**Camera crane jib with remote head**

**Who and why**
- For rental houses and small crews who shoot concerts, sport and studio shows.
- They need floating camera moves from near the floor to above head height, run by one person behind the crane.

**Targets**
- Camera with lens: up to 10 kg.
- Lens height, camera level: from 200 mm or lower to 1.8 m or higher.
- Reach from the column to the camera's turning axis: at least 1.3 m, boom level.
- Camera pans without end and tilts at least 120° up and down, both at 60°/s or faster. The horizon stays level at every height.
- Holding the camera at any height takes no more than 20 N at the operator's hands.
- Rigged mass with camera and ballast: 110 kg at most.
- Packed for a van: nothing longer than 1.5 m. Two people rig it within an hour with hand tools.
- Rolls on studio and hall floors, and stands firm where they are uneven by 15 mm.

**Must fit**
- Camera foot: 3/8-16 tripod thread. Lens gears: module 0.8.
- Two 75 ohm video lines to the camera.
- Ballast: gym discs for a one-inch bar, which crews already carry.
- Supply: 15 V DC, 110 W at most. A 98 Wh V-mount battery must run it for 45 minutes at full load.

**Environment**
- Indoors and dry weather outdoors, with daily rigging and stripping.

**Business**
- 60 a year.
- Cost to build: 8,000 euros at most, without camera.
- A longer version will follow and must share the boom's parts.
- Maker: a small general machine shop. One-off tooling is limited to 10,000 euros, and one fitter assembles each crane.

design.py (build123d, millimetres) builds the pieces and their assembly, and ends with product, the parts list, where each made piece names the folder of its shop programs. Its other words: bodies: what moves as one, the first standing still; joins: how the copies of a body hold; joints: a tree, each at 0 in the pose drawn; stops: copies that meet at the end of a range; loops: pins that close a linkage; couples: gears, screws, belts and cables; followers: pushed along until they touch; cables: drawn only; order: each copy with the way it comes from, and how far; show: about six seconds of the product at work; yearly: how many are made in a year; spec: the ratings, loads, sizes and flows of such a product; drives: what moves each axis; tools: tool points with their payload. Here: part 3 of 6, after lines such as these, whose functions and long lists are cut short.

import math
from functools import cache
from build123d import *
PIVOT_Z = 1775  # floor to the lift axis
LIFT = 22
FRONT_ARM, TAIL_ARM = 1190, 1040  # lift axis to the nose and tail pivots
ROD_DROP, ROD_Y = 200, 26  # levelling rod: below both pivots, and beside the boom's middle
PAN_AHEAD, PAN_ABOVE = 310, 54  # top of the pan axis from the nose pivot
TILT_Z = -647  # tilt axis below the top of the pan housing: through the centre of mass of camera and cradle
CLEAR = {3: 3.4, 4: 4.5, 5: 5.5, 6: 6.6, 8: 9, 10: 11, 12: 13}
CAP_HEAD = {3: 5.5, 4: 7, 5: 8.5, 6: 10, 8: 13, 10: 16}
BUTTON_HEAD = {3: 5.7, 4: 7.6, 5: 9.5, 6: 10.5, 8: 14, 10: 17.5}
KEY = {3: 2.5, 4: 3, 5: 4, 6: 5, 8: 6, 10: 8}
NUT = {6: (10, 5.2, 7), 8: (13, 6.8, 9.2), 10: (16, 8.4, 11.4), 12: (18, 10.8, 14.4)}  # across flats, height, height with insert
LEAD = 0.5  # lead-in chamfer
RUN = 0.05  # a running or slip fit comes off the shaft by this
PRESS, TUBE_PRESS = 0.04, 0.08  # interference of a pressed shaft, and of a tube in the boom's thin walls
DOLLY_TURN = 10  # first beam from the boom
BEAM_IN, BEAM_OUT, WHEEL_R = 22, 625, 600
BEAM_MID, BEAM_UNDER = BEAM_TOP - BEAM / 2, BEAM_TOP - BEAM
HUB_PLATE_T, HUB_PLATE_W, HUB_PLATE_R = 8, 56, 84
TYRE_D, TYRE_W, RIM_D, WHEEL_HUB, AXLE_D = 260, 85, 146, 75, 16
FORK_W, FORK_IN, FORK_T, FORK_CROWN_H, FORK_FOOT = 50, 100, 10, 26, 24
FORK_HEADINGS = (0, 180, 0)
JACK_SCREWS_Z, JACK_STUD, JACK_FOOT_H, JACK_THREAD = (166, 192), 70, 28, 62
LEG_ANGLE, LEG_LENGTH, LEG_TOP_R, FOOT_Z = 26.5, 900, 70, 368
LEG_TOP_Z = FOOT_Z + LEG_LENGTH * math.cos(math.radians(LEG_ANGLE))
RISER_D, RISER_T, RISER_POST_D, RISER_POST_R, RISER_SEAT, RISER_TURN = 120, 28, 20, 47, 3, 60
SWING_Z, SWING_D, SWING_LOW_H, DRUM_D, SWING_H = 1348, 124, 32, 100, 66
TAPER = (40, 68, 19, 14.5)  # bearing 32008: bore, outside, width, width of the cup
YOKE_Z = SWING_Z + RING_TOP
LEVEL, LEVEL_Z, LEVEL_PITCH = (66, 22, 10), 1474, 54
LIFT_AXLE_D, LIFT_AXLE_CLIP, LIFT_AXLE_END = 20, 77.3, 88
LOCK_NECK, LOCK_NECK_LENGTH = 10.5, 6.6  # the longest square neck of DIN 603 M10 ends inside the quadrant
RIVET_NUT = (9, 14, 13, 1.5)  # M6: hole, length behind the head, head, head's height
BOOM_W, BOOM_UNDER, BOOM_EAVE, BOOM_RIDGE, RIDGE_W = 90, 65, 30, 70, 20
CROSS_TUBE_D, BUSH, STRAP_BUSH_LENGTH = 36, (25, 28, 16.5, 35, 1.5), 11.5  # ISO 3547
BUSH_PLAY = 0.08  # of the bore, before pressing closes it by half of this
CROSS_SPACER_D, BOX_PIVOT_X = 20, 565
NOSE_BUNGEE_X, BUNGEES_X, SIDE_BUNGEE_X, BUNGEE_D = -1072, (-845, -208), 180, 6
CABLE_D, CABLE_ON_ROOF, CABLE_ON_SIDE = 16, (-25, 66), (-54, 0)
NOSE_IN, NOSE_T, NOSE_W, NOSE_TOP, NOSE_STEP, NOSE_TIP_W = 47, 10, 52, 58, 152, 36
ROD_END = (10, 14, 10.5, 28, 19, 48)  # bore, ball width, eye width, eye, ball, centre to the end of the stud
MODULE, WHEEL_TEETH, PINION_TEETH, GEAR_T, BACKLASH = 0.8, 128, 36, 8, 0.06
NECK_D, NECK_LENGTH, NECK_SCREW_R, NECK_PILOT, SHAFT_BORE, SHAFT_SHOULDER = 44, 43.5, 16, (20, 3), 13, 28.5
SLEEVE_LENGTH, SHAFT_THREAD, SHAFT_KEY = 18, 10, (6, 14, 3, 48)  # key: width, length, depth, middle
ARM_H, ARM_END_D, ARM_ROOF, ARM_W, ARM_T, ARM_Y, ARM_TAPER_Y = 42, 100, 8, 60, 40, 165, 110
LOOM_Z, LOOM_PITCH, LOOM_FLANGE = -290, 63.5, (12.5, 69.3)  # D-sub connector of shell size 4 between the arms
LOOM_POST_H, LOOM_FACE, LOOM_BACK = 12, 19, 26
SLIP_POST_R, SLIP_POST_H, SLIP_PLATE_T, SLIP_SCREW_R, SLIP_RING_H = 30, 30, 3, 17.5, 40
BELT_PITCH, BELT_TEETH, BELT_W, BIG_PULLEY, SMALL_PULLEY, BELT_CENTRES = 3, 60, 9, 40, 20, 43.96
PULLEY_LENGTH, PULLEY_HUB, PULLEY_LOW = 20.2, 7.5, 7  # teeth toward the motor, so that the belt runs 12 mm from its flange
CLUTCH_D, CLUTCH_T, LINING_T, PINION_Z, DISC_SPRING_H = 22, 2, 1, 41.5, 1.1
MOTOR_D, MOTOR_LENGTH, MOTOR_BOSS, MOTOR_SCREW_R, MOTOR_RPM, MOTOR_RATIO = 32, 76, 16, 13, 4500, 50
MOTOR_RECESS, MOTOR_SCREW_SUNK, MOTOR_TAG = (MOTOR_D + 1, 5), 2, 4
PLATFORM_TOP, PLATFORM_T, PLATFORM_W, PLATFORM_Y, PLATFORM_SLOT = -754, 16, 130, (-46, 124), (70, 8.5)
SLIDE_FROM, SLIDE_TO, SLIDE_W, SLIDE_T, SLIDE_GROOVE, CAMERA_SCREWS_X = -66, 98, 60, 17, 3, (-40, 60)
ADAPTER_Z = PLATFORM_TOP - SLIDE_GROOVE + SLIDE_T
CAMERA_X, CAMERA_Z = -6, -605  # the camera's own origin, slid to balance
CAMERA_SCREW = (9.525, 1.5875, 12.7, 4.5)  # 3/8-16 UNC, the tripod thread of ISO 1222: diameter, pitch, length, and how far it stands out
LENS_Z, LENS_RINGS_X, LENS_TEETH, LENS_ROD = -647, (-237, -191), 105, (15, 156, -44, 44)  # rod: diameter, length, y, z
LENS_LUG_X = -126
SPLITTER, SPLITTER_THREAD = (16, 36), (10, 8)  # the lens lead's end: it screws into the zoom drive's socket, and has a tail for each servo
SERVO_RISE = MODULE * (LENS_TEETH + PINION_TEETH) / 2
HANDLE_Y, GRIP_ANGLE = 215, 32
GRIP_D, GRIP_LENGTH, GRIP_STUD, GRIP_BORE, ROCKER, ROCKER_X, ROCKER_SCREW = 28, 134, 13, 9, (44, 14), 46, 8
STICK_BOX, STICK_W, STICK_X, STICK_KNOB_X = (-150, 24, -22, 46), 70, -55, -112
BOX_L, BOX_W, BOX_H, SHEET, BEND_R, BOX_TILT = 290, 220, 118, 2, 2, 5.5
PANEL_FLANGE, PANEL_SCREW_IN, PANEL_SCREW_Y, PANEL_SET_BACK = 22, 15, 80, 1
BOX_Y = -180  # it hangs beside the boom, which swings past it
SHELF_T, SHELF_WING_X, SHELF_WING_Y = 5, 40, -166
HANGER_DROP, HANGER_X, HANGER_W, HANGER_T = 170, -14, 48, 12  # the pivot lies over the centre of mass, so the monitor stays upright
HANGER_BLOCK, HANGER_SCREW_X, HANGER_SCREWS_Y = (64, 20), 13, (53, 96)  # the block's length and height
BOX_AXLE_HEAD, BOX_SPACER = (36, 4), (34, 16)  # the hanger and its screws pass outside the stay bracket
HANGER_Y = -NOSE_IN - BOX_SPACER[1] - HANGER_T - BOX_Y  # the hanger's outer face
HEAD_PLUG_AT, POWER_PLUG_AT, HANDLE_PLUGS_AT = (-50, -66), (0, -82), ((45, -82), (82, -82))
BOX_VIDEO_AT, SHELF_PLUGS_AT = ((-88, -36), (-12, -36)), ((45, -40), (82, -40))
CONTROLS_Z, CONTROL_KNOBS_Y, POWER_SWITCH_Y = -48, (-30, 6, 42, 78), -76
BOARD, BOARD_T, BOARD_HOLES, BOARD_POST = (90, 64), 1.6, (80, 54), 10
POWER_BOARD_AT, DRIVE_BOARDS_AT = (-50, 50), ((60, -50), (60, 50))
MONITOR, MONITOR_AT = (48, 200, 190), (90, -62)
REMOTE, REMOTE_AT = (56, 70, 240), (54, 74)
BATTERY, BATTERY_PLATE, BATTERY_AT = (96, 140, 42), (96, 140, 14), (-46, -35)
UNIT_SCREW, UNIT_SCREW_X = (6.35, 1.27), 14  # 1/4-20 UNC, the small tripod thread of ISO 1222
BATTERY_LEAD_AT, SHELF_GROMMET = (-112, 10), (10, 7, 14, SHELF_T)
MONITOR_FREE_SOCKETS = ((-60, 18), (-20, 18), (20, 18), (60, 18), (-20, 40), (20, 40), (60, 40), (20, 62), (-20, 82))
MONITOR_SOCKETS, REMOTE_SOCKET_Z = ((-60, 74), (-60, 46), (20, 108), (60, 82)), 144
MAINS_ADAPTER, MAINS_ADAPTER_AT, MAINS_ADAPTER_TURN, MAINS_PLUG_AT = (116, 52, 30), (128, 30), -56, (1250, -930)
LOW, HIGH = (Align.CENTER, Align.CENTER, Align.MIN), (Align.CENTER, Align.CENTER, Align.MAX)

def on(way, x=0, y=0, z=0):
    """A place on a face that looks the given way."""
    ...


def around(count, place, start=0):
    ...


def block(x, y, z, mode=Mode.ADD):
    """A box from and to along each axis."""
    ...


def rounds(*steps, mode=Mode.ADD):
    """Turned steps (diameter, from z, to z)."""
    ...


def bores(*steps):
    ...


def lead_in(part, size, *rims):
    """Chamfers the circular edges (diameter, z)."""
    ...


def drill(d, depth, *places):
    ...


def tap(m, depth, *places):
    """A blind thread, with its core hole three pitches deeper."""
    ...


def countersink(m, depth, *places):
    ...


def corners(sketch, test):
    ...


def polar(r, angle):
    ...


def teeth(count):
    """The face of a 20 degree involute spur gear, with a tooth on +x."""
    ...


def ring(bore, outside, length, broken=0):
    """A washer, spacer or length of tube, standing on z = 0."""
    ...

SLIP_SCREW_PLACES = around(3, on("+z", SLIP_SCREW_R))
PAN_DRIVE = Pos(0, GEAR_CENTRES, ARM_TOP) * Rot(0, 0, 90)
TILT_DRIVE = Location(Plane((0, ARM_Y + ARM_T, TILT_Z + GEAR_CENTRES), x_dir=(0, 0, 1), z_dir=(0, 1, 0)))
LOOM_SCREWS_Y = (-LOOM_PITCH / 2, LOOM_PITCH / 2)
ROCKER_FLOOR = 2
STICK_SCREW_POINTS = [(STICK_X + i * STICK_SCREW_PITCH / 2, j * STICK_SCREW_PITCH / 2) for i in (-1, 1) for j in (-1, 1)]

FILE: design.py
# ================================================================ control box
def channel(width, legs):
    """A U of sheet that stands on y = 0."""
    with BuildSketch(mode=Mode.PRIVATE) as section:
        RectangleRounded(width, 2 * legs + 20, BEND_R + SHEET, align=(Align.CENTER, Align.MIN))
        with Locations((0, SHEET)):
            RectangleRounded(width - 2 * SHEET, 2 * legs + 10, BEND_R, align=(Align.CENTER, Align.MIN), mode=Mode.SUBTRACT)
        Rectangle(width, legs, align=(Align.CENTER, Align.MIN), mode=Mode.INTERSECT)
    return section.sketch


PANEL_X = BOX_L / 2 - PANEL_SET_BACK
PANEL_W, PANEL_H = BOX_W - 2 * (SHEET + BEND_R), BOX_H - SHEET
PANEL_SCREW_POINTS = [(i * (PANEL_X - PANEL_SCREW_IN), j * PANEL_SCREW_Y) for i in (-1, 1) for j in (-1, 1)]
BOARD_HOLE_POINTS = [(i * BOARD_HOLES[0] / 2, j * BOARD_HOLES[1] / 2) for i in (-1, 1) for j in (-1, 1)]
BOARD_POST_POINTS = [(x + u, y + v) for x, y in (POWER_BOARD_AT, *DRIVE_BOARDS_AT) for u, v in BOARD_HOLE_POINTS]
HANGER_SCREW_POINTS = [(HANGER_X, y) for y in HANGER_SCREWS_Y]
UNIT_SCREW_POINTS = [(x + side * UNIT_SCREW_X, y) for x, y in (MONITOR_AT, REMOTE_AT, BATTERY_AT) for side in (-1, 1)]


@cache
def make_box_shell():
    """Stands on z = 0."""
    with BuildPart() as shell:
        extrude(Plane.YZ * channel(BOX_W, BOX_H), amount=BOX_L / 2, both=True)
        drill(CLEAR[4], SHEET, *[on("-z", x, y) for x, y in PANEL_SCREW_POINTS])
        drill(4.2, SHEET, *[on("-z", x, y) for x, y in BOARD_POST_POINTS])  # clinch standoffs
        with BuildSketch():  # vents
            with Locations((POWER_BOARD_AT[0], -POWER_BOARD_AT[1])):
                with GridLocations(12, 0, 7, 1):
                    SlotOverall(60, 4, rotation=90)
        extrude(amount=SHEET, mode=Mode.SUBTRACT)
    return shell.part


def end_panel(holes):
    """Its outer face lies on z = 0, with x across the box and y up; holes are (x, height below the top, diameter)."""
    with BuildPart() as panel:
        extrude(Plane.YZ * channel(PANEL_H, PANEL_FLANGE), amount=PANEL_W / 2, both=True)
        for x, z, d in holes:
            drill(d, SHEET, on("-z", x, z + PANEL_H / 2))
        drill(5.4, PANEL_H, *[on("+y", x, PANEL_H / 2, PANEL_SCREW_IN) for x in (-PANEL_SCREW_Y, PANEL_SCREW_Y)])  # clinch nuts
    return panel.part


@cache
def make_socket_panel():
    return end_panel([(*HEAD_PLUG_AT, 24.5), (*POWER_PLUG_AT, 16.5), *[(*at, 12.5) for at in (*HANDLE_PLUGS_AT, *SHELF_PLUGS_AT)], *[(*at, 10.2) for at in BOX_VIDEO_AT]])


@cache
def make_switch_panel():
    return end_panel([(-POWER_SWITCH_Y, CONTROLS_Z, 12.5), *[(-y, CONTROLS_Z, 7.3) for y in CONTROL_KNOBS_Y]])


@cache
def make_shelf():
    """The box's lid carries camera panel and battery, and the monitor on a wing."""
    top = lambda x, y: on("+z", x, y, SHELF_T)
    with BuildPart() as shelf:
        with BuildSketch() as outline:
            Polygon((-BOX_L / 2, BOX_W / 2), (-BOX_L / 2, -BOX_W / 2), (SHELF_WING_X, -BOX_W / 2), (SHELF_WING_X, SHELF_WING_Y), (BOX_L / 2, SHELF_WING_Y), (BOX_L / 2, BOX_W / 2), align=None)
            fillet(outline.vertices(), 4)
        extrude(amount=SHELF_T)
        countersink(4, SHELF_T, *[top(x, y) for x, y in PANEL_SCREW_POINTS])
        drill(CLEAR[6], SHELF_T, *[top(x, y) for x, y in HANGER_SCREW_POINTS + UNIT_SCREW_POINTS])
        drill(SHELF_GROMMET[0], SHELF_T, top(*BATTERY_LEAD_AT))
    return shelf.part


HANGER_SIDE_SCREWS_X = (HANGER_X - HANGER_SCREW_X, HANGER_X + HANGER_SCREW_X)


@cache
def make_hanger_block():
    length, height = HANGER_BLOCK
    with BuildPart() as piece:
        block((HANGER_X - HANGER_W / 2, HANGER_X + HANGER_W / 2), (HANGER_Y - length, HANGER_Y), (0, height))
        drill(6, height, *[on("-z", x, y) for x, y in HANGER_SCREW_POINTS])
        tap(6, 15, *[on("+y", x, HANGER_Y, height / 2) for x in HANGER_SIDE_SCREWS_X])
    return piece.part


@cache
def make_box_hanger():
    left, right, low, head = HANGER_X - HANGER_W / 2, HANGER_X + HANGER_W / 2, SHELF_T + 1, HANGER_W / 2
    with BuildPart() as hanger:
        with BuildSketch() as outline:
            Polygon((left, low), (right, low), (right, HANGER_DROP - 2 * head), (head, HANGER_DROP - head), (head, HANGER_DROP + head), (left, HANGER_DROP + head), align=None)
            fillet(outline.vertices().group_by(Axis.Y)[0], 2)
            fillet(corners(outline, lambda v: v.Y > HANGER_DROP / 2), 12)
        extrude(amount=HANGER_T / 2, both=True)
        drill(BUSH[0], HANGER_T, on("+z", 0, HANGER_DROP, HANGER_T / 2))
        drill(CLEAR[6], HANGER_T, *[on("+z", x, SHELF_T + HANGER_BLOCK[1] / 2, HANGER_T / 2) for x in HANGER_SIDE_SCREWS_X])
    return hanger.part


@cache
def make_box_axle():  # pressed into the hanger up to its head; the knob's washer seats on its end and leaves it free to turn
    (head, thick), seat, d, end = BOX_AXLE_HEAD, BUSH[0] + TUBE_PRESS, BUSH[0] - RUN, HANGER_T + BOX_SPACER[1] + 2 * NOSE_IN
    with BuildPart() as axle:
        rounds((head, -thick, 0), (seat, 0, HANGER_T - 2), (d, 0, end))
        with Locations((0, 0, HANGER_T - 2)):
            Cone(seat / 2, d / 2, 2, align=LOW)  # leads the seat in
        lead_in(axle, 1, (head, -thick), (d, end))
        tap(8, 18, on("+z", z=end))
    return axle.part


@cache
def make_box_spacer():
    return ring(BUSH[0] + 0.1, *BOX_SPACER, 0.3)


def bare_board():
    with BuildPart() as board:
        Box(*BOARD, BOARD_T, align=LOW)
        drill(3.2, BOARD_T, *[on("+z", x, y, BOARD_T) for x, y in BOARD_HOLE_POINTS])
    return board.part


@cache
def make_power_board():  # ideal diodes, fuses and motor relay
    return bare_board()


@cache
def make_drive_board():  # controller and two H-bridges for pan and tilt
    return bare_board()


@cache
def make_lens_board():  # the same for focus and iris, with their lower current limit
    return bare_board()


# ================================================================ standard parts
def hexagon(across_flats, low, high, mode=Mode.ADD):
    with BuildSketch(Plane.XY.offset(low), mode=Mode.PRIVATE) as section:
        RegularPolygon(across_flats / 2, 6, major_radius=False)
    extrude(section.sketch, amount=high - low, dir=(0, 0, 1), mode=mode)


def shank(part, m, length):
    rounds((m, -length, 0))
    lead_in(part, min(0.6, m / 8), (m, -length))


@cache
def cap_screw(m, length):
    with BuildPart() as screw:
        shank(screw, m, length)
        rounds((CAP_HEAD[m], 0, m))
        lead_in(screw, m / 12, (CAP_HEAD[m], m))
        hexagon(KEY[m], 0.45 * m, m, Mode.SUBTRACT)
    return screw.part


@cache
def button_screw(m, length):
    r, high = BUTTON_HEAD[m] / 2, 0.55 * m
    with BuildPart() as screw:
        with BuildSketch(Plane.XZ):
            with BuildLine():
                Polyline((0.4 * r, high), (0, high), (0, 0), (r, 0), (r, 0.15 * high))
                RadiusArc((r, 0.15 * high), (0.4 * r, high), -1.2 * r)
            make_face()
        revolve(axis=Axis.Z)
        shank(screw, m, length)
        hexagon(0.62 * m, 0.4 * high, high, Mode.SUBTRACT)
    return screw.part


@cache
def flat_screw(m, length):
    with BuildPart() as screw:
        shank(screw, m, length)
        Cone(m / 2, 1.12 * m, 0.62 * m, align=HIGH)
        hexagon(0.62 * m, -0.44 * m, 0, Mode.SUBTRACT)
    return screw.part


@cache
def set_screw(m, length):
    with BuildPart() as screw:
        shank(screw, m, length)
        hexagon(m / 2, -0.39 * length, 0, Mode.SUBTRACT)
    return screw.part


@cache
def threaded_rod(m, length):
    with BuildPart() as rod:
        shank(rod, m, length)
    return rod.part


@cache
def thin_nut(m, across_flats, height):
    with BuildPart() as nut:
        hexagon(across_flats, 0, height)
        bores((m, 0, height))
    return nut.part


@cache
def nyloc_nut(m):
    across_flats, height, overall = NUT[m]
    with BuildPart() as nut:
        hexagon(across_flats, 0, height)
        rounds((0.94 * across_flats, height, overall))
        lead_in(nut, m / 9, (0.94 * across_flats, overall))
        bores((m, 0, overall))
    return nut.part


@cache
def make_dome_nut():
    with BuildPart() as nut:
        hexagon(18, 0, 9.6)
        rounds((17.1, 9.6, 15.45))
        with Locations((0, 0, 15.45)):
            Sphere(8.55)
        bores((12, 0, 14.4))
    return nut.part


@cache
def pin(d, length):
    with BuildPart() as piece:
        rounds((d, 0, length))
        chamfer(piece.edges().filter_by(GeomType.CIRCLE), d / 10)
    return piece.part


@cache
def spring_pin(d, length):
    with BuildPart() as piece:
        add(ring(0.6 * d, d, length, 0.3))
        block((0, d), (-0.3, 0.3), (0, length), Mode.SUBTRACT)
    return piece.part


def inner_ring(bore, outside, width):
    return ring(bore, bore + 0.32 * (outside - bore), width)


def outer_ring(bore, outside, width):
    return ring(bore + 0.32 * (outside - bore) + 0.12, outside, width)


@cache
def taper_ring(cup):
    """The cup's back lies on z = 0; the cone is drawn with its rollers."""
    bore, outside, wide, cup_wide = TAPER
    section = [(28.5, 0), (outside / 2, 0), (outside / 2, cup_wide), (32, cup_wide)] if cup else [(bore / 2, 1), (28.7, 1), (31.95, cup_wide), (27, wide), (bore / 2, wide)]
    with BuildPart() as piece:
        with BuildSketch(Plane.XZ):
            Polygon(*section, align=None)
        revolve(axis=Axis.Z)
    return piece.part


@cache
def star_knob(d, m, stud):
    """With a stud of that length, or with a threaded bush if there is none."""
    hub, high = 0.36 * d, 0.65 * d
    with BuildPart() as knob:
        with BuildSketch(Plane.XY.offset(0.58 * high)) as lobes:
            Circle(d / 2)
            with PolarLocations(0.56 * d, 7):
                Circle(0.15 * d, mode=Mode.SUBTRACT)
            fillet(lobes.vertices(), 0.06 * d)
        extrude(amount=0.42 * high)
        chamfer(knob.faces().sort_by(Axis.Z)[-1].edges(), 0.03 * d)
        rounds((hub, 0, 0.58 * high))
        if stud:
            shank(knob, m, stud)
        else:
            bores((m, 0, 2 * m))
    return knob.part


@cache
def clamping_lever(m, stud):
    with BuildPart() as lever:
        for x, z, wide, high in ((0, 18, 11, 9), (19, 22, 10, 8), (41, 31, 12, 8), (63, 35, 12.5, 7)):
            with BuildSketch(Plane((x, 0, z), x_dir=(0, 1, 0), z_dir=(1, 0, 0))):
                Ellipse(wide / 2, high / 2)
        loft()
        rounds((13, 0, 6), (18, 6, 26))
        lead_in(lever, 1.5, (18, 26))
        shank(lever, m, stud)
    return lever.part


@cache
def make_plate_lever():
    """A flat hub, and a blade bent away from the platform."""
    with BuildPart() as lever:
        with BuildSketch(Plane.XZ) as blade:
            Polygon((0, 3.5), (28, 3.5), (44, 19), (41, 22), (26.5, 7.5), (0, 7.5), align=None)
            fillet(corners(blade, lambda v: v.X > 0), 1.5)
        extrude(amount=6, both=True)
        rounds((24, 0, 8))
        lead_in(lever, 0.4, (24, 8))
        shank(lever, 8, 30)
    return lever.part


@cache
def thumb_screw(m, length):
    with BuildPart() as screw:
        shank(screw, m, length)
        rounds((2 * m, 0, 10), (3.6 * m, 10, 18))
        lead_in(screw, 1, (3.6 * m, 10), (3.6 * m, 18))
    return screw.part


@cache
def tommy_screw(m, length, point, bar_from, bar_to):
    head = 1.6 * m + 1
    with BuildPart() as screw:
        rounds((m, point - length, 0), (0.75 * m, -length, point - length + 1), (head, 0, 26))
        lead_in(screw, 1, (head, 26))
        with Locations(on("+y", 0, bar_from, 18)):
            Cylinder(3, bar_to - bar_from, align=LOW)
    return screw.part


@cache
def make_axle_screw():
    shoulder = FORK_IN + 2 * FORK_T
    with BuildPart() as screw:
        rounds((24, 0, 11), (AXLE_D - 0.03, -shoulder, 0), (12, -shoulder - 18, -shoulder))
        lead_in(screw, 1, (24, 11), (12, -shoulder - 18))
        hexagon(8, 5, 11, Mode.SUBTRACT)
    return screw.part


@cache
def make_tyre():
    tall = (TYRE_D - RIM_D) / 2 + 6
    with BuildPart() as tyre:
        with BuildSketch(Plane.XZ) as section:
            with Locations((TYRE_D / 2 - tall / 2, 0)):
                Rectangle(tall, TYRE_W)
            fillet(section.vertices().group_by(Axis.X)[-1], 32)
            fillet(section.vertices().group_by(Axis.X)[0], 18)
            with Locations((TYRE_D / 2 - tall / 2, 0)):
                RectangleRounded(tall - 14, TYRE_W - 14, 22, mode=Mode.SUBTRACT)
            with Locations(*[(TYRE_D / 2 - drop, z) for drop, far in ((0, 7), (1.5, 20)) for z in (-far, far)]):
                Rectangle(7, 3, mode=Mode.SUBTRACT)  # tread grooves
        revolve(axis=Axis.Z)
    return tyre.part


@cache
def make_rim():
    bead, hub = RIM_D / 2 - 6, WHEEL_HUB / 2 - 1
    half = [(17.5, hub), (21, hub), (23, 14), (34, 9), (38, 3), (54, 3), (58, 12), (bead - 4, 15), (bead - 3, 31), (bead + 2, 39), (RIM_D / 2, 40), (RIM_D / 2, 38.2), (bead + 3, 35), (bead, 29)]
    with BuildPart() as rim:
        with BuildSketch(Plane.XZ):
            Polygon(*[(r, -z) for r, z in half], *half[::-1], align=None)
        revolve(axis=Axis.Z)
        with BuildSketch():
            with PolarLocations(46, 4, 45):
                RegularPolygon(6.5, 6)  # the bolts that join the rim's halves
        extrude(amount=9, both=True)
    return rim.part


@cache
def make_wheel_bearings():
    end = WHEEL_HUB / 2
    with BuildPart() as bearings:
        rounds((AXLE_D + 5, -end, end), (34.9, 1 - end, 12 - end), (34.9, end - 12, end - 1))
        bores((AXLE_D, -end, end))
    return bearings.part


@cache
def make_jack_foot():
    with BuildPart() as foot:
        with BuildSketch(Plane.XZ):
            Polygon((0, 0), (28, 0), (28, 5), (14, 11), (0, 11), align=None)
        revolve(axis=Axis.Z)
        hexagon(24, 11, JACK_FOOT_H)
        rounds((12, JACK_FOOT_H, JACK_FOOT_H + JACK_STUD))
        lead_in(foot, 1, (12, JACK_FOOT_H + JACK_STUD))
    return foot.part


@cache
def make_r_clip():
    wire, length = 4, 92
    grip, loop, bend, y = (LIFT_AXLE_D + wire) / 2 + 0.05, 3.2 * wire, 2 * wire, 3.2 * wire
    x = math.sqrt((grip + bend) ** 2 - y ** 2)
    back = -x - math.sqrt((bend + loop) ** 2 - (y - loop) ** 2)
    f, g, tip = loop / (loop + bend), grip / (grip + bend), length + back - loop - wire / 2 - 8
    with BuildPart() as clip:
        with BuildLine() as path:
            Line((tip, 0), (back, 0))
            a = TangentArc((back, 0), (back + f * (-x - back), loop + f * (y - loop)), tangent=(-1, 0))
            b = TangentArc(a @ 1, (-g * x, g * y), tangent=a % 1)
            c = TangentArc(b @ 1, (g * x, g * y), tangent=b % 1)
            TangentArc(c @ 1, (x + 0.77 * bend, y - 0.64 * bend), tangent=c % 1)
        with BuildSketch(Plane((tip, 0, 0), z_dir=(-1, 0, 0))):
            Circle(wire / 2)
        sweep(path=path.line)
    return clip.part


@cache
def make_circlip():
    with BuildPart() as clip:
        add(ring(47, 56, 2))
        block((0, 30), (-3, 3), (0, 2), Mode.SUBTRACT)
    return clip.part


LOCK_BOLT_LENGTH = 40


@cache
def make_lock_bolt():
    with BuildPart() as bolt:
        rounds((24, 0, 5))
        fillet(bolt.edges().filter_by(GeomType.CIRCLE).sort_by(Axis.Z)[-1], 4.5)
        Box(LOCK_NECK, LOCK_NECK, LOCK_NECK_LENGTH, align=HIGH)
        shank(bolt, 10, LOCK_BOLT_LENGTH)
    return bolt.part


@cache
def make_rivet_nut():
    hole, length, head, high = RIVET_NUT
    with BuildPart() as nut:
        rounds((head, 0, high), (hole, -length, 0))
        bores((7.2, -7.5, high), (6, -length, 0))
    return nut.part


@cache
def make_spirit_level():
    with BuildPart() as level:
        with BuildSketch():
            RectangleRounded(*LEVEL[:2], 3)
        extrude(amount=LEVEL[2])
        block((-18, 18), (-6, 6), (4, LEVEL[2]), Mode.SUBTRACT)
        with Locations(on("+x", z=5)):
            Cylinder(4.5, 38)  # the vial
        drill(CLEAR[4], LEVEL[2], *[on("+z", x, 0, LEVEL[2]) for x in (-LEVEL_PITCH / 2, LEVEL_PITCH / 2)])
    return level.part


@cache
def bush(length):
    bore, outside, _, flange, thick = BUSH
    with BuildPart() as piece:
        rounds((flange, 0, thick), (outside + PRESS, thick - length, 0))
        bores((bore + BUSH_PLAY, -length, thick))
    return piece.part


@cache
def make_rod_eye():
    bore, _, wide, eye, ball, reach = ROD_END
    with BuildPart() as housing:
        Cylinder(eye / 2, wide)
        chamfer(housing.edges().filter_by(GeomType.CIRCLE), 1)
        with Locations(on("+x")):
            Cylinder(bore / 2, reach, align=LOW)
        Sphere(ball / 2 + 0.03, mode=Mode.SUBTRACT)
    return housing.part


@cache
def make_rod_ball():
    bore, wide, _, _, d, _ = ROD_END
    with BuildPart() as ball:
        Sphere(d / 2)
        Box(d, d, wide, mode=Mode.INTERSECT)
        Cylinder(bore / 2, d, mode=Mode.SUBTRACT)
    return ball.part


@cache
def bungee(cable_on_roof, turns=((0, 0),)):
    """A cord loop with a ball, round the boom and the head cable."""
    r = BUNGEE_D / 2
    side, under, over, past = BOOM_W / 2 + r, -BOOM_UNDER - r, BOOM_RIDGE + r + 1, CABLE_D / 2 + r + 2
    (y, z), shoulder = CABLE_ON_ROOF if cable_on_roof else CABLE_ON_SIDE, RIDGE_W / 2 + 1
    near = [(y - 8, z + past), (-side, z - 8)] if cable_on_roof else [(-shoulder, over), (-side, BOOM_EAVE + 2), (y - past, z)]
    points = (side, under), (side, BOOM_EAVE + 2), (shoulder, over), *near, (-side, under)
    with BuildPart() as cord:
        for top, low in turns:
            lean = math.atan2(low - top, over - under)
            with BuildSketch(Plane((low, 0, under), x_dir=(0, 1, 0), z_dir=(math.cos(lean), 0, math.sin(lean))), mode=Mode.PRIVATE) as loop:
                Polygon(*[(across, (up - under) / math.cos(lean)) for across, up in points], align=None)
                fillet(loop.vertices(), 4)
            with BuildSketch(Plane((low, 0, under), z_dir=(0, 1, 0))):
                Circle(r)
            sweep(path=loop.sketch.wire())
        with Locations((0, -4, over + 9)):
            Sphere(11)
    return cord.part


@cache
def make_shaft_nut():
    with BuildPart() as nut:
        rounds((38, 0, 7))
        lead_in(nut, 3, (38, 0))
        bores((25, 0, 7))
        with PolarLocations(19, 4):
            Box(4, 5, 14, mode=Mode.SUBTRACT)
    return nut.part


@cache
def make_shaft_key():
    with BuildPart() as key:
        with BuildSketch(Plane.YZ):
            SlotOverall(SHAFT_KEY[1], SHAFT_KEY[0], rotation=90)
        extrude(amount=SHAFT_KEY[0])
    return key.part


@cache
def make_slip_ring_post():
    with BuildPart() as post:
        hexagon(7, 0, SLIP_POST_H)
        shank(post, 4, 8)
        drill(4, 9, on("+z", z=SLIP_POST_H))
    return post.part


@cache
def make_slip_ring_body():
    with BuildPart() as body:
        rounds((44, 0, 2.4), (22, 2.4, SLIP_RING_H))
        bores((8, 0, 20))
        drill(CLEAR[3], 2.4, *[Pos(0, 0, 2.4) * place for place in SLIP_SCREW_PLACES])
    return body.part


@cache
def make_slip_ring_rotor():
    with BuildPart() as rotor:
        rounds((7.8, -22, 19.8))
        lead_in(rotor, LEAD, (7.8, -22))
    return rotor.part


@cache
def make_rotor_sleeve():  # squeezed by a seventh between rotor and shaft, it turns the slip ring
    return ring(7.5, SHAFT_BORE + 0.5, 10, LEAD)


@cache
def make_motor():
    with BuildPart() as motor:
        rounds((MOTOR_D, -36, 0), (MOTOR_D - 2, -MOTOR_LENGTH, -36), (MOTOR_BOSS - RUN, 0, 2))
        lead_in(motor, 0.6, (MOTOR_D, -36), (MOTOR_D - 2, -MOTOR_LENGTH))
        bores((6.1, -8, 2))
        drill(3, 7, *around(4, on("+z", MOTOR_SCREW_R)))
        with Locations((9, 0, -MOTOR_LENGTH), (-9, 0, -MOTOR_LENGTH)):
            Box(0.6, 2.8, MOTOR_TAG, align=HIGH)  # terminals
    return motor.part


@cache
def make_motor_shaft():
    with BuildPart() as shaft:
        rounds((6, -7.9, 24))
        block((2.5, 3), (-3, 3), (6, 24), Mode.SUBTRACT)
    return shaft.part


@cache
def pulley(count, bore, hub, m, turn, flange=0):
    """HTD 3M; its hub's end lies on z = 0 and the set screw points along x."""
    outside = count * BELT_PITCH / math.pi - 0.76
    with BuildPart() as wheel:
        with BuildSketch(Plane.XY.offset(PULLEY_HUB)):
            Circle(outside / 2)
            with PolarLocations(outside / 2, count, turn):
                SlotOverall(2.6, 2, mode=Mode.SUBTRACT)
        extrude(amount=PULLEY_LENGTH - PULLEY_HUB)
        rounds((hub, 0, PULLEY_HUB))
        if flange:
            rounds((outside + 4.6, PULLEY_HUB, PULLEY_HUB + flange), (outside + 4.6, PULLEY_LENGTH - flange, PULLEY_LENGTH))
        bores((bore, 0, PULLEY_LENGTH))
        drill(m, hub / 2, on("+x", hub / 2, 0, PULLEY_HUB / 2))
    return wheel.part


BELT_R = [count * BELT_PITCH / (2 * math.pi) for count in (BIG_PULLEY, SMALL_PULLEY)]
BELT_LEAN = math.asin((BELT_R[0] - BELT_R[1]) / BELT_CENTRES)


def belt_point(s, h):
    """s along the belt, clockwise from where it leaves the big pulley, and h outside its pitch line."""
    (big, small), a = BELT_R, BELT_LEAN
    run, wrap = BELT_CENTRES * math.cos(a), small * (math.pi - 2 * a)
    if s < run:
        return (big + h) * math.sin(a) + s * math.cos(a), (big + h) * math.cos(a) - s * math.sin(a)
    if s < run + wrap:
        x, y = polar(small + h, math.pi / 2 - a - (s - run) / small)
        return BELT_CENTRES + x, y
    s -= run + wrap
    if s < run:
        return BELT_CENTRES + (small + h) * math.sin(a) - s * math.cos(a), -(small + h) * math.cos(a) - s * math.sin(a)
    return polar(big + h, a - math.pi / 2 - (s - run) / big)


# each pulley is turned so that its grooves take the belt's teeth
BIG_PULLEY_TURN = math.degrees(math.atan2(*belt_point((BELT_TEETH - 9.5) * BELT_PITCH, 0)[::-1]))
SMALL_PULLEY_TURN = math.degrees(math.atan2(belt_point(18.5 * BELT_PITCH, 0)[1], belt_point(18.5 * BELT_PITCH, 0)[0] - BELT_CENTRES))

@cache
def make_belt():
    tooth = ((-1, -0.4), (-0.75, -1.1), (-0.3, -1.5), (0.3, -1.5), (0.75, -1.1), (1, -0.4))
    (ax, ay), (bx, by) = (polar(r + 0.8, math.pi / 2 - BELT_LEAN) for r in BELT_R)
    with BuildPart() as belt:
        with BuildSketch():
            with BuildLine():
                Line((ax, ay), (BELT_CENTRES + bx, by))
                ThreePointArc((BELT_CENTRES + bx, by), (BELT_CENTRES + BELT_R[1] + 0.8, 0), (BELT_CENTRES + bx, -by))
                Line((BELT_CENTRES + bx, -by), (ax, -ay))
                ThreePointArc((ax, -ay), (-BELT_R[0] - 0.8, 0), (ax, ay))
            make_face()
            add(Face(Wire.make_polygon([belt_point((k + 0.5) * BELT_PITCH + u, h) for k in range(BELT_TEETH) for u, h in tooth][::-1])), mode=Mode.SUBTRACT)
        extrude(amount=BELT_W / 2, both=True)
    return belt.part


@cache
def make_disc_spring():
    with BuildPart() as disc:
        with BuildSketch(Plane.XZ):
            Polygon((7, 0), (8, 0), (8, 0.9), (5.1, DISC_SPRING_H), (4.1, DISC_SPRING_H), (4.1, DISC_SPRING_H - 0.9), align=None)
        revolve(axis=Axis.Z)
    return disc.part


@cache
def make_clinch_nut():
    with BuildPart() as nut:
        rounds((7.9, 0, 2), (5.4, -0.9, 0))
        bores((4, -0.9, 2))
    return nut.part


# ---------------------------------------------------------------- electrical parts; a panel's outer face is z = 0
PLUGS = {24: (36, 68, 16), 16: (20, 50, 10), 12: (15, 40, 6), 10: (14, 44, 4)}  # by the socket's thread: ring, length to the cable, thickest cable
SOCKET_BACK = 12


@cache
def socket(m):
    with BuildPart() as body:
        rounds((m + 4, 0, 2.5), (m, -SOCKET_BACK, 11))
        bores((m - 3, 3, 11))
        block((m / 2 - 2.2, m / 2 - 1), (-0.6, 0.6), (3, 11))  # key
    return body.part


@cache
def plug(m):
    ring_d, length, cord = PLUGS[m]
    with BuildPart() as body:
        rounds((ring_d, 4, 16), (0.86 * ring_d, 16, 0.62 * length), (0.92 * ring_d, 0.62 * length, 0.72 * length))
        with Locations((0, 0, 0.72 * length)):
            Cone(0.4 * ring_d, cord / 2 + 1.5, 0.28 * length, align=LOW)
        lead_in(body, 0.6, (ring_d, 4), (ring_d, 16))
        if cord == CABLE_D:  # a saddle with two screws grips the jacket
            with BuildSketch(Plane.XY.offset(length - 11)):
                RectangleRounded(ring_d, 12, 2)
                Circle(cord / 2 + 4)
            extrude(amount=9)
            with Locations(*[on("-y", side * (ring_d / 2 - 4), -4, length - 6.5) for side in (-1, 1)]):
                Cylinder(3, 5, align=LOW)
        bores((m, 4, 11))
    return body.part


@cache
def make_blanking_plug():
    with BuildPart() as blank:
        rounds((18, 0, 4.5))
        fillet(blank.edges().filter_by(GeomType.CIRCLE).sort_by(Axis.Z)[-1], 3)
        shank(blank, 12, 7)
        block((-0.8, 0.8), (-9, 9), (2.5, 4.5), Mode.SUBTRACT)
    return blank.part


@cache
def toggle_switch(m, bush, case, lever):
    """The back of the panel lies on z = 0."""
    with BuildPart() as switch:
        Box(*case, align=HIGH)
        rounds((m, 0, bush))
        with Locations(Pos(0, 0, bush - 2) * Rot(0, 6, 0)):
            Cone(0.17 * m, 0.25 * m, lever + 2, align=LOW)
        with Locations((0.3 * case[0], 0, -case[2]), (-0.3 * case[0], 0, -case[2])):
            Box(0.8, m / 2, m / 2, align=HIGH)  # terminals
    return switch.part


@cache
def make_potentiometer():
    """The back of the panel lies on z = 0."""
    with BuildPart() as pot:
        rounds((16.5, -8.5, 0), (7, 0, 7), (6, 7, 20))
        block((1.5, 3), (-3, 3), (10, 20), Mode.SUBTRACT)
        block((-7, 7), (7, 12), (-3, -1.5))  # lugs
    return pot.part


@cache
def make_control_knob():
    with BuildPart() as knob:
        with BuildSketch():
            Circle(7.5)
            with PolarLocations(7.9, 12):
                Circle(1, mode=Mode.SUBTRACT)
        extrude(amount=16)
        bores((6 - PRESS, 0, 12))
        block((1.5, 3.5), (-3, 3), (3, 12))
    return knob.part


def d_shell(wall):
    """The keyed outline of a D-sub connector."""
    with BuildSketch(mode=Mode.PRIVATE) as shell:
        Trapezoid(54.8 + 2 * wall, 7.9 + 2 * wall, 80, rotation=90)
        fillet(shell.vertices(), 2.5 + wall)
    return shell.sketch


@cache
def make_loom_socket():
    """Stands on its two spacers, on z = 0."""
    with BuildPart() as body:
        with Locations((0, 0, LOOM_POST_H)):
            Box(*LOOM_FLANGE, 1, align=LOW)
            Box(10, 54, 5, align=HIGH)
        extrude(Pos(0, 0, LOOM_POST_H) * d_shell(0), amount=LOOM_FACE - LOOM_POST_H, dir=(0, 0, 1))
        with Locations(*[(0, y, 0) for y in LOOM_SCREWS_Y]):
            Cylinder(2.5, LOOM_FACE, align=LOW)
        drill(3, 7, *[place for y in LOOM_SCREWS_Y for place in (on("-z", 0, y), on("+z", 0, y, LOOM_FACE))])
    return body.part


@cache
def make_loom_plug():
    with BuildPart() as body:
        with Locations((0, 0, LOOM_FACE)):
            Box(*LOOM_FLANGE, 1, align=LOW)
            Box(10, 54, LOOM_BACK - LOOM_FACE, align=LOW)
        extrude(Pos(0, 0, LOOM_FACE) * d_shell(0.7), amount=5.8, dir=(0, 0, -1))
        extrude(Pos(0, 0, LOOM_FACE) * d_shell(0.1), amount=5.8, dir=(0, 0, -1), mode=Mode.SUBTRACT)
        drill(CLEAR[3], 1, *[on("+z", 0, y, LOOM_FACE + 1) for y in LOOM_SCREWS_Y])
    return body.part


@cache
def make_lead_splitter():
    with BuildPart() as body:
        rounds((SPLITTER[0], 0, SPLITTER[1]))
        fillet(body.edges().filter_by(GeomType.CIRCLE), 2)
        shank(body, *SPLITTER_THREAD)
    return body.part


@cache
def make_joystick():
    """The back of the panel lies on z = 0."""
    with BuildPart() as stick:
        Box(40, 40, 30, align=HIGH)
        drill(3, 8, *[on("+z", x - STICK_X, y) for x, y in STICK_SCREW_POINTS])
        Cone(14.5, 4, 22, align=LOW)  # gaiter
        rounds((7, 22, 42), (28, 42, 70))
        lead_in(stick, 4, (28, 42), (28, 70))
    return stick.part


@cache
def make_zoom_rocker():
    with BuildPart() as rocker:
        with BuildSketch():
            SlotOverall(*[side - 0.3 for side in ROCKER])
        extrude(amount=GRIP_D / 2 - ROCKER_FLOOR)
        with BuildSketch(Plane.XZ):
            Polygon((-21, 12), (21, 12), (23, 22), (0, 17), (-23, 22), align=None)
        extrude(amount=5, both=True)
        drill(3, 9, on("-z", -ROCKER_SCREW))
    return rocker.part


@cache
def make_stop_body():
    with BuildPart() as body:
        rounds((20, 0, 5), (16, -10, 0))
        block((-5, 5), (-5.5, 5.5), (-28, -10))  # contacts
    return body.part


@cache
def make_stop_head():
    with BuildPart() as head:
        rounds((13, 5, 13), (30, 13, 27))
        fillet(head.edges().filter_by(GeomType.CIRCLE).sort_by(Axis.Z)[-1], 7)
    return head.part


def shelf_unit(size):
    with BuildPart() as unit:
        Box(*size, align=LOW)
        fillet(unit.edges().filter_by(Axis.X), 3)
        drill(UNIT_SCREW[0], 9, *[on("-z", x) for x in (-UNIT_SCREW_X, UNIT_SCREW_X)])
    return unit.part


@cache
def make_monitor():
    """Its screen looks toward the operator, at +x."""
    deep, wide, high = MONITOR
    with BuildPart() as monitor:
        add(shelf_unit(MONITOR))
        block((deep / 2 - 3, deep), (14 - wide / 2, wide / 2 - 14), (50, high - 12), Mode.SUBTRACT)
        with Locations(*[on("+x", deep / 2, y, 26) for y in range(-60, 61, 30)]):
            Cylinder(6, 9, align=LOW)  # knobs
        with BuildSketch(Plane.XZ.offset(wide / 2 - 10), Plane.XZ.offset(4 - wide / 2)):
            with Locations((deep / 2 + 10, 52)):
                RectangleRounded(40, 64, 8)  # guards
                RectangleRounded(30, 52, 4, mode=Mode.SUBTRACT)
        extrude(amount=6)
        with Locations(*[on("-x", -deep / 2, y, z) for y, z in MONITOR_SOCKETS]):
            Cylinder(6.5, 34, align=LOW)  # sockets, with their plugs
        with Locations(*[on("-x", -deep / 2, y, z) for y, z in MONITOR_FREE_SOCKETS]):
            Cylinder(4.8, 18, align=LOW)
    return monitor.part


@cache
def make_camera_panel():
    deep, wide, high = REMOTE
    with BuildPart() as panel:
        add(shelf_unit(REMOTE))
        with BuildSketch(Plane.XZ):
            Polygon((-deep / 2, high - 36), (16 - deep / 2, high - 20), (16 - deep / 2, high), (-deep / 2, high), align=None)
        extrude(amount=wide, both=True, mode=Mode.SUBTRACT)
        block((-deep / 2, deep / 2 - 12), (-20, 20), (high, high + 5))  # cue light's visor
        with Locations(*[on("+x", deep / 2, y, z) for y in (-16, 16) for z in (110, 140, 170)]):
            Cylinder(6, 8, align=LOW)
        with Locations(on("-x", -deep / 2, 0, REMOTE_SOCKET_Z)):
            Cylinder(8, 30, align=LOW)
    return panel.part


def v_mount(length, play=0):
    """The battery's V-wedge under z = 0, from its nose toward -y; its flanks are drawn parallel."""
    with BuildPart(mode=Mode.PRIVATE) as wedge:
        with BuildSketch(Plane.XZ.offset(-20)):
            with Locations((0, -2)):
                Trapezoid(34 + play, 4, 50)
        extrude(amount=length)
    return wedge.part


@cache
def make_battery_plate():
    with BuildPart() as plate:
        add(shelf_unit(BATTERY_PLATE))
        add(Pos(0, 0, BATTERY_PLATE[2]) * v_mount(BATTERY_PLATE[1], 0.4), mode=Mode.SUBTRACT)
        block((-6, 6), (-26, -20.2), (BATTERY_PLATE[2] - 4, BATTERY_PLATE[2] - 3.4))  # the latch behind the wedge
    return plate.part


@cache
def make_battery():
    with BuildPart() as battery:
        Box(*BATTERY, align=LOW)
        fillet(battery.edges().filter_by(Axis.X), 3)
        add(v_mount(40))
        with Locations((0, 0, BATTERY[2])):
            with GridLocations(16, 0, 5, 1):
                Box(5, BATTERY[1] - 30, 3, mode=Mode.SUBTRACT)
    return battery.part


@cache
def grommet(hole, bore, flange, wall):
    with BuildPart() as piece:
        rounds((flange, -1.5, 0), (hole, 0, wall), (flange, wall, wall + 1.5))
        bores((bore, -2, wall + 2))
    return piece.part


@cache
def make_mains_adapter():
    with BuildPart() as adapter:
        Box(*MAINS_ADAPTER, align=LOW)
        fillet(adapter.edges(), 5)
        with Locations(on("+x", z=MAINS_ADAPTER[2] / 2)):
            Cylinder(6, MAINS_ADAPTER[0] + 36)  # strain reliefs
    return adapter.part


@cache
def make_mains_plug():
    with BuildPart() as body:
        Box(38, 35, 14, align=LOW)
        fillet(body.edges().filter_by(Axis.X), 6)
        with Locations(*[on("+x", 19, y, 7) for y in (-9.5, 9.5)]):  # CEE 7/16
            Cylinder(2, 19, align=LOW)
    return body.part


# ---------------------------------------------------------------- the camera that the head carries
CAMERA_UNDER, LENS_AXIS, CAMERA_FRONT, CAMERA_W = ADAPTER_Z + 20 - CAMERA_Z, LENS_Z - CAMERA_Z, -103, 124
CAMERA_SOCKETS = (on("+x", 288, 0, -64), on("-z", 90, 66, -104), on("-z", 165, 66, -104), on("+x", 288, 30, -64))  # supply, two video, remote
LENS_FRAME = Plane((0, 0, LENS_AXIS), x_dir=(0, 0, 1), z_dir=(1, 0, 0))
ZOOM_SOCKET = on("-x", -39, -56, -173)  # under the lens's zoom drive


def v_wedge():  # the camera's foot in its tripod adapter
    with BuildPart(mode=Mode.PRIVATE) as wedge:
        with BuildSketch(Plane.YZ.offset(-85)):
            with Locations((0, CAMERA_UNDER - 3)):
                Trapezoid(34, 6, 50)
        extrude(amount=36)
    return wedge.part


def bayonet():  # 2/3 inch B4 lens mount
    with BuildPart(mode=Mode.PRIVATE) as mount:
        rounds((42, CAMERA_FRONT, CAMERA_FRONT + 4), (50, CAMERA_FRONT + 4, CAMERA_FRONT + 7))
    return mount.part


@cache
def make_tripod_adapter():
    with BuildPart() as adapter:
        with BuildSketch(Plane.XY.offset(ADAPTER_Z - CAMERA_Z)):
            with Locations((42, 0)):
                RectangleRounded(284, 80, 10)
        extrude(amount=20)
        block((-10, 140), (-41, 41), (CAMERA_UNDER - 5, CAMERA_UNDER), Mode.SUBTRACT)
        block((30, 58), (-50, -40), (CAMERA_UNDER - 17, CAMERA_UNDER - 1))  # release lever
        add(v_wedge(), mode=Mode.SUBTRACT)
        drill(CAMERA_SCREW[0], CAMERA_SCREW[3] + 1, *[on("-z", x, 0, ADAPTER_Z - CAMERA_Z) for x in CAMERA_SCREWS_X])
    return adapter.part


@cache
def make_camera():
    side = -CAMERA_W / 2
    with BuildPart() as camera:
        with BuildSketch(Plane.XZ):
            with BuildLine():
                Polyline((-20, CAMERA_UNDER), (CAMERA_FRONT, CAMERA_UNDER), (CAMERA_FRONT, 22), (-88, 26), (-84, 62), (-18, 68), (8, 92), (242, 96), (242, -88), (190, -88), (186, CAMERA_UNDER), (150, CAMERA_UNDER))
                ThreePointArc((150, CAMERA_UNDER), (65, -88), (-20, CAMERA_UNDER))  # shoulder pad
            make_face()
        extrude(amount=CAMERA_W / 2, both=True)
        chamfer(camera.faces().filter_by(Axis.Y).edges(), 5)
        with BuildSketch(Plane.XZ) as handle:
            Polygon((-92, 130), (-78, 122), (-66, 60), (-36, 60), (-62, 124), (30, 126), (42, 90), (66, 90), (48, 144), (-92, 140), align=None)
            fillet(corners(handle, lambda v: v.Y > 100), 4)
        extrude(amount=13, both=True)
        with BuildSketch(Plane.YZ.offset(242)):
            with Locations((0, 63)):
                RectangleRounded(92, 198, 8)  # battery plate
        extrude(amount=38)
        block((-120, -60), (-30, 30), (72, 92))  # viewfinder shoe
        block((170, 190), (-10, 10), (90, 130))
        block((-22, -4), (-40, -10), (60, 92))
        with BuildSketch(Plane.XZ.offset(-side)):
            with Locations((168, 66)):
                Rectangle(58, 30)  # display
            with Locations((150, -12)):
                RectangleRounded(150, 92, 6)  # cassette door
                RectangleRounded(144, 86, 4, mode=Mode.SUBTRACT)
            with Locations((58, 14)):
                Rectangle(3, 140)
            with Locations((-20, 24)):
                Rectangle(130, 3)
        extrude(amount=-2, mode=Mode.SUBTRACT)
        with Locations(*[on("-y", x, side, z) for x in (-84, -64, -44) for z in (-70, -30)]):
            Cylinder(5, 4, align=LOW)  # switches
        with Locations(*[socket * Pos(0, 0, -46) for socket in CAMERA_SOCKETS]):
            Cylinder(7, 46, align=LOW)  # sockets, with their plugs
        add(v_wedge())
        add(Location(LENS_FRAME) * bayonet(), mode=Mode.SUBTRACT)
    return camera.part


@cache
def make_lens_hood():
    with BuildPart() as hood:
        for x, high, wide in ((-353, 96, 122), (-300, 100, 116), (-285, 84, 90)):
            with BuildSketch(Plane.XY.offset(x)):
                RectangleRounded(high, wide, 16)
        loft(ruled=True)
        for x, high, wide in ((-353, 90, 116), (-305, 76, 80)):
            with BuildSketch(Plane.XY.offset(x)):
                RectangleRounded(high, wide, 14)
        loft(mode=Mode.SUBTRACT)
        bores((76, -310, -285))
    return hood.part


@cache
def make_lens():
    """Along z, with its front toward -z and x up."""
    (d, _, y, z), (focus, iris), seat = LENS_ROD, LENS_RINGS_X, GEAR_T / 2 + 0.1
    with BuildPart() as lens:
        rounds((76, -303, -126), (66, -126, CAMERA_FRONT), (81, -278, focus - seat), (80, focus + seat, iris - seat), (81, iris + seat, -150))
        add(bayonet())
        with BuildSketch(Plane.XY.offset(LENS_LUG_X)):
            SlotCenterPoint((z / 2, -y / 2), (z, -y), d + 7)  # lug for the lens rod
        extrude(amount=16)
        drill(8, 14, on("-z", z, -y, LENS_LUG_X))
        with BuildSketch(Plane.XY.offset(-182)):
            with Locations((-8, -56)):
                RectangleRounded(62, 50, 16)  # zoom drive
        extrude(amount=66)
        drill(SPLITTER_THREAD[0], SPLITTER_THREAD[1] + 1, ZOOM_SOCKET)
    return lens.part


@cache
def make_lens_ring():
    with BuildPart() as gear:
        extrude(teeth(LENS_TEETH), amount=GEAR_T / 2, both=True)
        bores((76.1, -GEAR_T, GEAR_T))
    return gear.part


SERVO_REACH = math.hypot(LENS_ROD[2], LENS_ROD[3] - SERVO_RISE)


@cache
def make_lens_servo():
    """Its clamp lies along x; the pinion is centred on z = 0."""
    with BuildPart() as servo:
        rounds((26, -42, -6))
        with BuildSketch(Plane.XY.offset(-26)):
            with Locations((SERVO_REACH / 2, 0)):
                Rectangle(SERVO_REACH, 14)
            with Locations((SERVO_REACH, 0)):
                Circle(12)
                Circle(LENS_ROD[0] / 2 - RUN / 2, mode=Mode.SUBTRACT)
        extrude(amount=20)
        with Locations(on("+x", SERVO_REACH + 11, 0, -16)):
            Cylinder(6, 10, align=LOW)  # clamp knob
        bores((5.1, -16, -6))
    return servo.part


@cache
def make_servo_pinion():
    with BuildPart() as pinion:
        extrude(teeth(PINION_TEETH), amount=GEAR_T / 2, both=True)
        rounds((5, -15.9, 0))
    return pinion.part


@cache
def inch_screw(d, length, head, key):
    with BuildPart() as screw:
        shank(screw, d, length)
        rounds((1.5 * d, 0, head))
        hexagon(key, 0.47 * head, head, Mode.SUBTRACT)
    return screw.part


# ================================================================ where the pieces lie
AT, BODIES = {}, {"base": []}


def fit(body, piece, *places):
    """Places copies of a piece on a body."""
    first = len(AT.setdefault(piece, []))
    AT[piece] += places
    BODIES.setdefault(body, []).extend(f"{piece}-{first + k + 1}" for k in range(len(places)))


def fit_bearing(outer_body, inner_body, piece, *places):
    fit(outer_body, piece + " outer", *places)
    fit(inner_body, piece + " inner", *places)


def upright(place):
    return Pos(place.position)


def fit_connector(body, piece, m, *places, panel=0):
    """A socket and its plug; in a thin panel the socket has a nut."""
    fit(body, piece + " socket", *places)
    fit(body, piece + " plug", *places)
    if panel:
        fit(body, f"Socket nut M{m}", *[place * on("-z", z=-panel) for place in places])


def fit_potentiometer(body, panel, *places):
    fit(body, "Potentiometer", *[place * Pos(0, 0, -panel) for place in places])
    fit(body, "Potentiometer nut", *places)
    fit(body, "Control knob", *[place * Pos(0, 0, 8 - panel) for place in places])


CORNERS = around(3, Location(), DOLLY_TURN)
FORKS = [upright(corner * Pos(WHEEL_R, 0, 0)) * Rot(0, 0, heading) for corner, heading in zip(CORNERS, FORK_HEADINGS)]
LEGS = [corner * Pos(LEG_TOP_R, 0, LEG_TOP_Z) * Rot(0, -LEG_ANGLE, 0) for corner in CORNERS]
RISER = Rot(0, 0, DOLLY_TURN + RISER_TURN)
SWING, YOKE, PIVOT = Pos(0, 0, SWING_Z), Pos(0, 0, YOKE_Z), Pos(0, 0, PIVOT_Z)
BOOM = PIVOT * Rot(0, LIFT, 0)
NOSE, TAIL = upright(BOOM * Pos(-FRONT_ARM, 0, 0)), upright(BOOM * Pos(TAIL_ARM, 0, 0))
ROD = NOSE * Pos(0, ROD_Y, -ROD_DROP) * Rot(0, LIFT, 0)
HEAD = NOSE * Pos(-PAN_AHEAD, 0, PAN_ABOVE)
TILT, TILT_CENTRE = HEAD * on("+y", 0, ARM_Y, TILT_Z), HEAD * Pos(0, 0, TILT_Z)
CAMERA, PLATFORM = HEAD * Pos(CAMERA_X, 0, CAMERA_Z), HEAD * Pos(0, 0, PLATFORM_TOP)
DRIVES = {"pan": HEAD * PAN_DRIVE, "tilt": HEAD * TILT_DRIVE}
BOX_PIVOT = upright(BOOM * Pos(BOX_PIVOT_X, 0, 0)) * Rot(0, BOX_TILT, 0)
BOX = BOX_PIVOT * Pos(0, BOX_Y, -HANGER_DROP)
ZOOM = TAIL * Pos(0, -HANDLE_Y, 0) * Rot(0, GRIP_ANGLE, 0) * on("-y")
STICK = TAIL * Pos(0, HANDLE_Y, 0) * Rot(0, LIFT, 0)

# ---------------------------------------------------------------- dolly and tripod
fit("base", "Dolly hub", CORNERS[0] * Pos(0, 0, BEAM_MID))
fit("base", "Hub plate", CORNERS[0] * Pos(0, 0, BEAM_UNDER - HUB_PLATE_T))
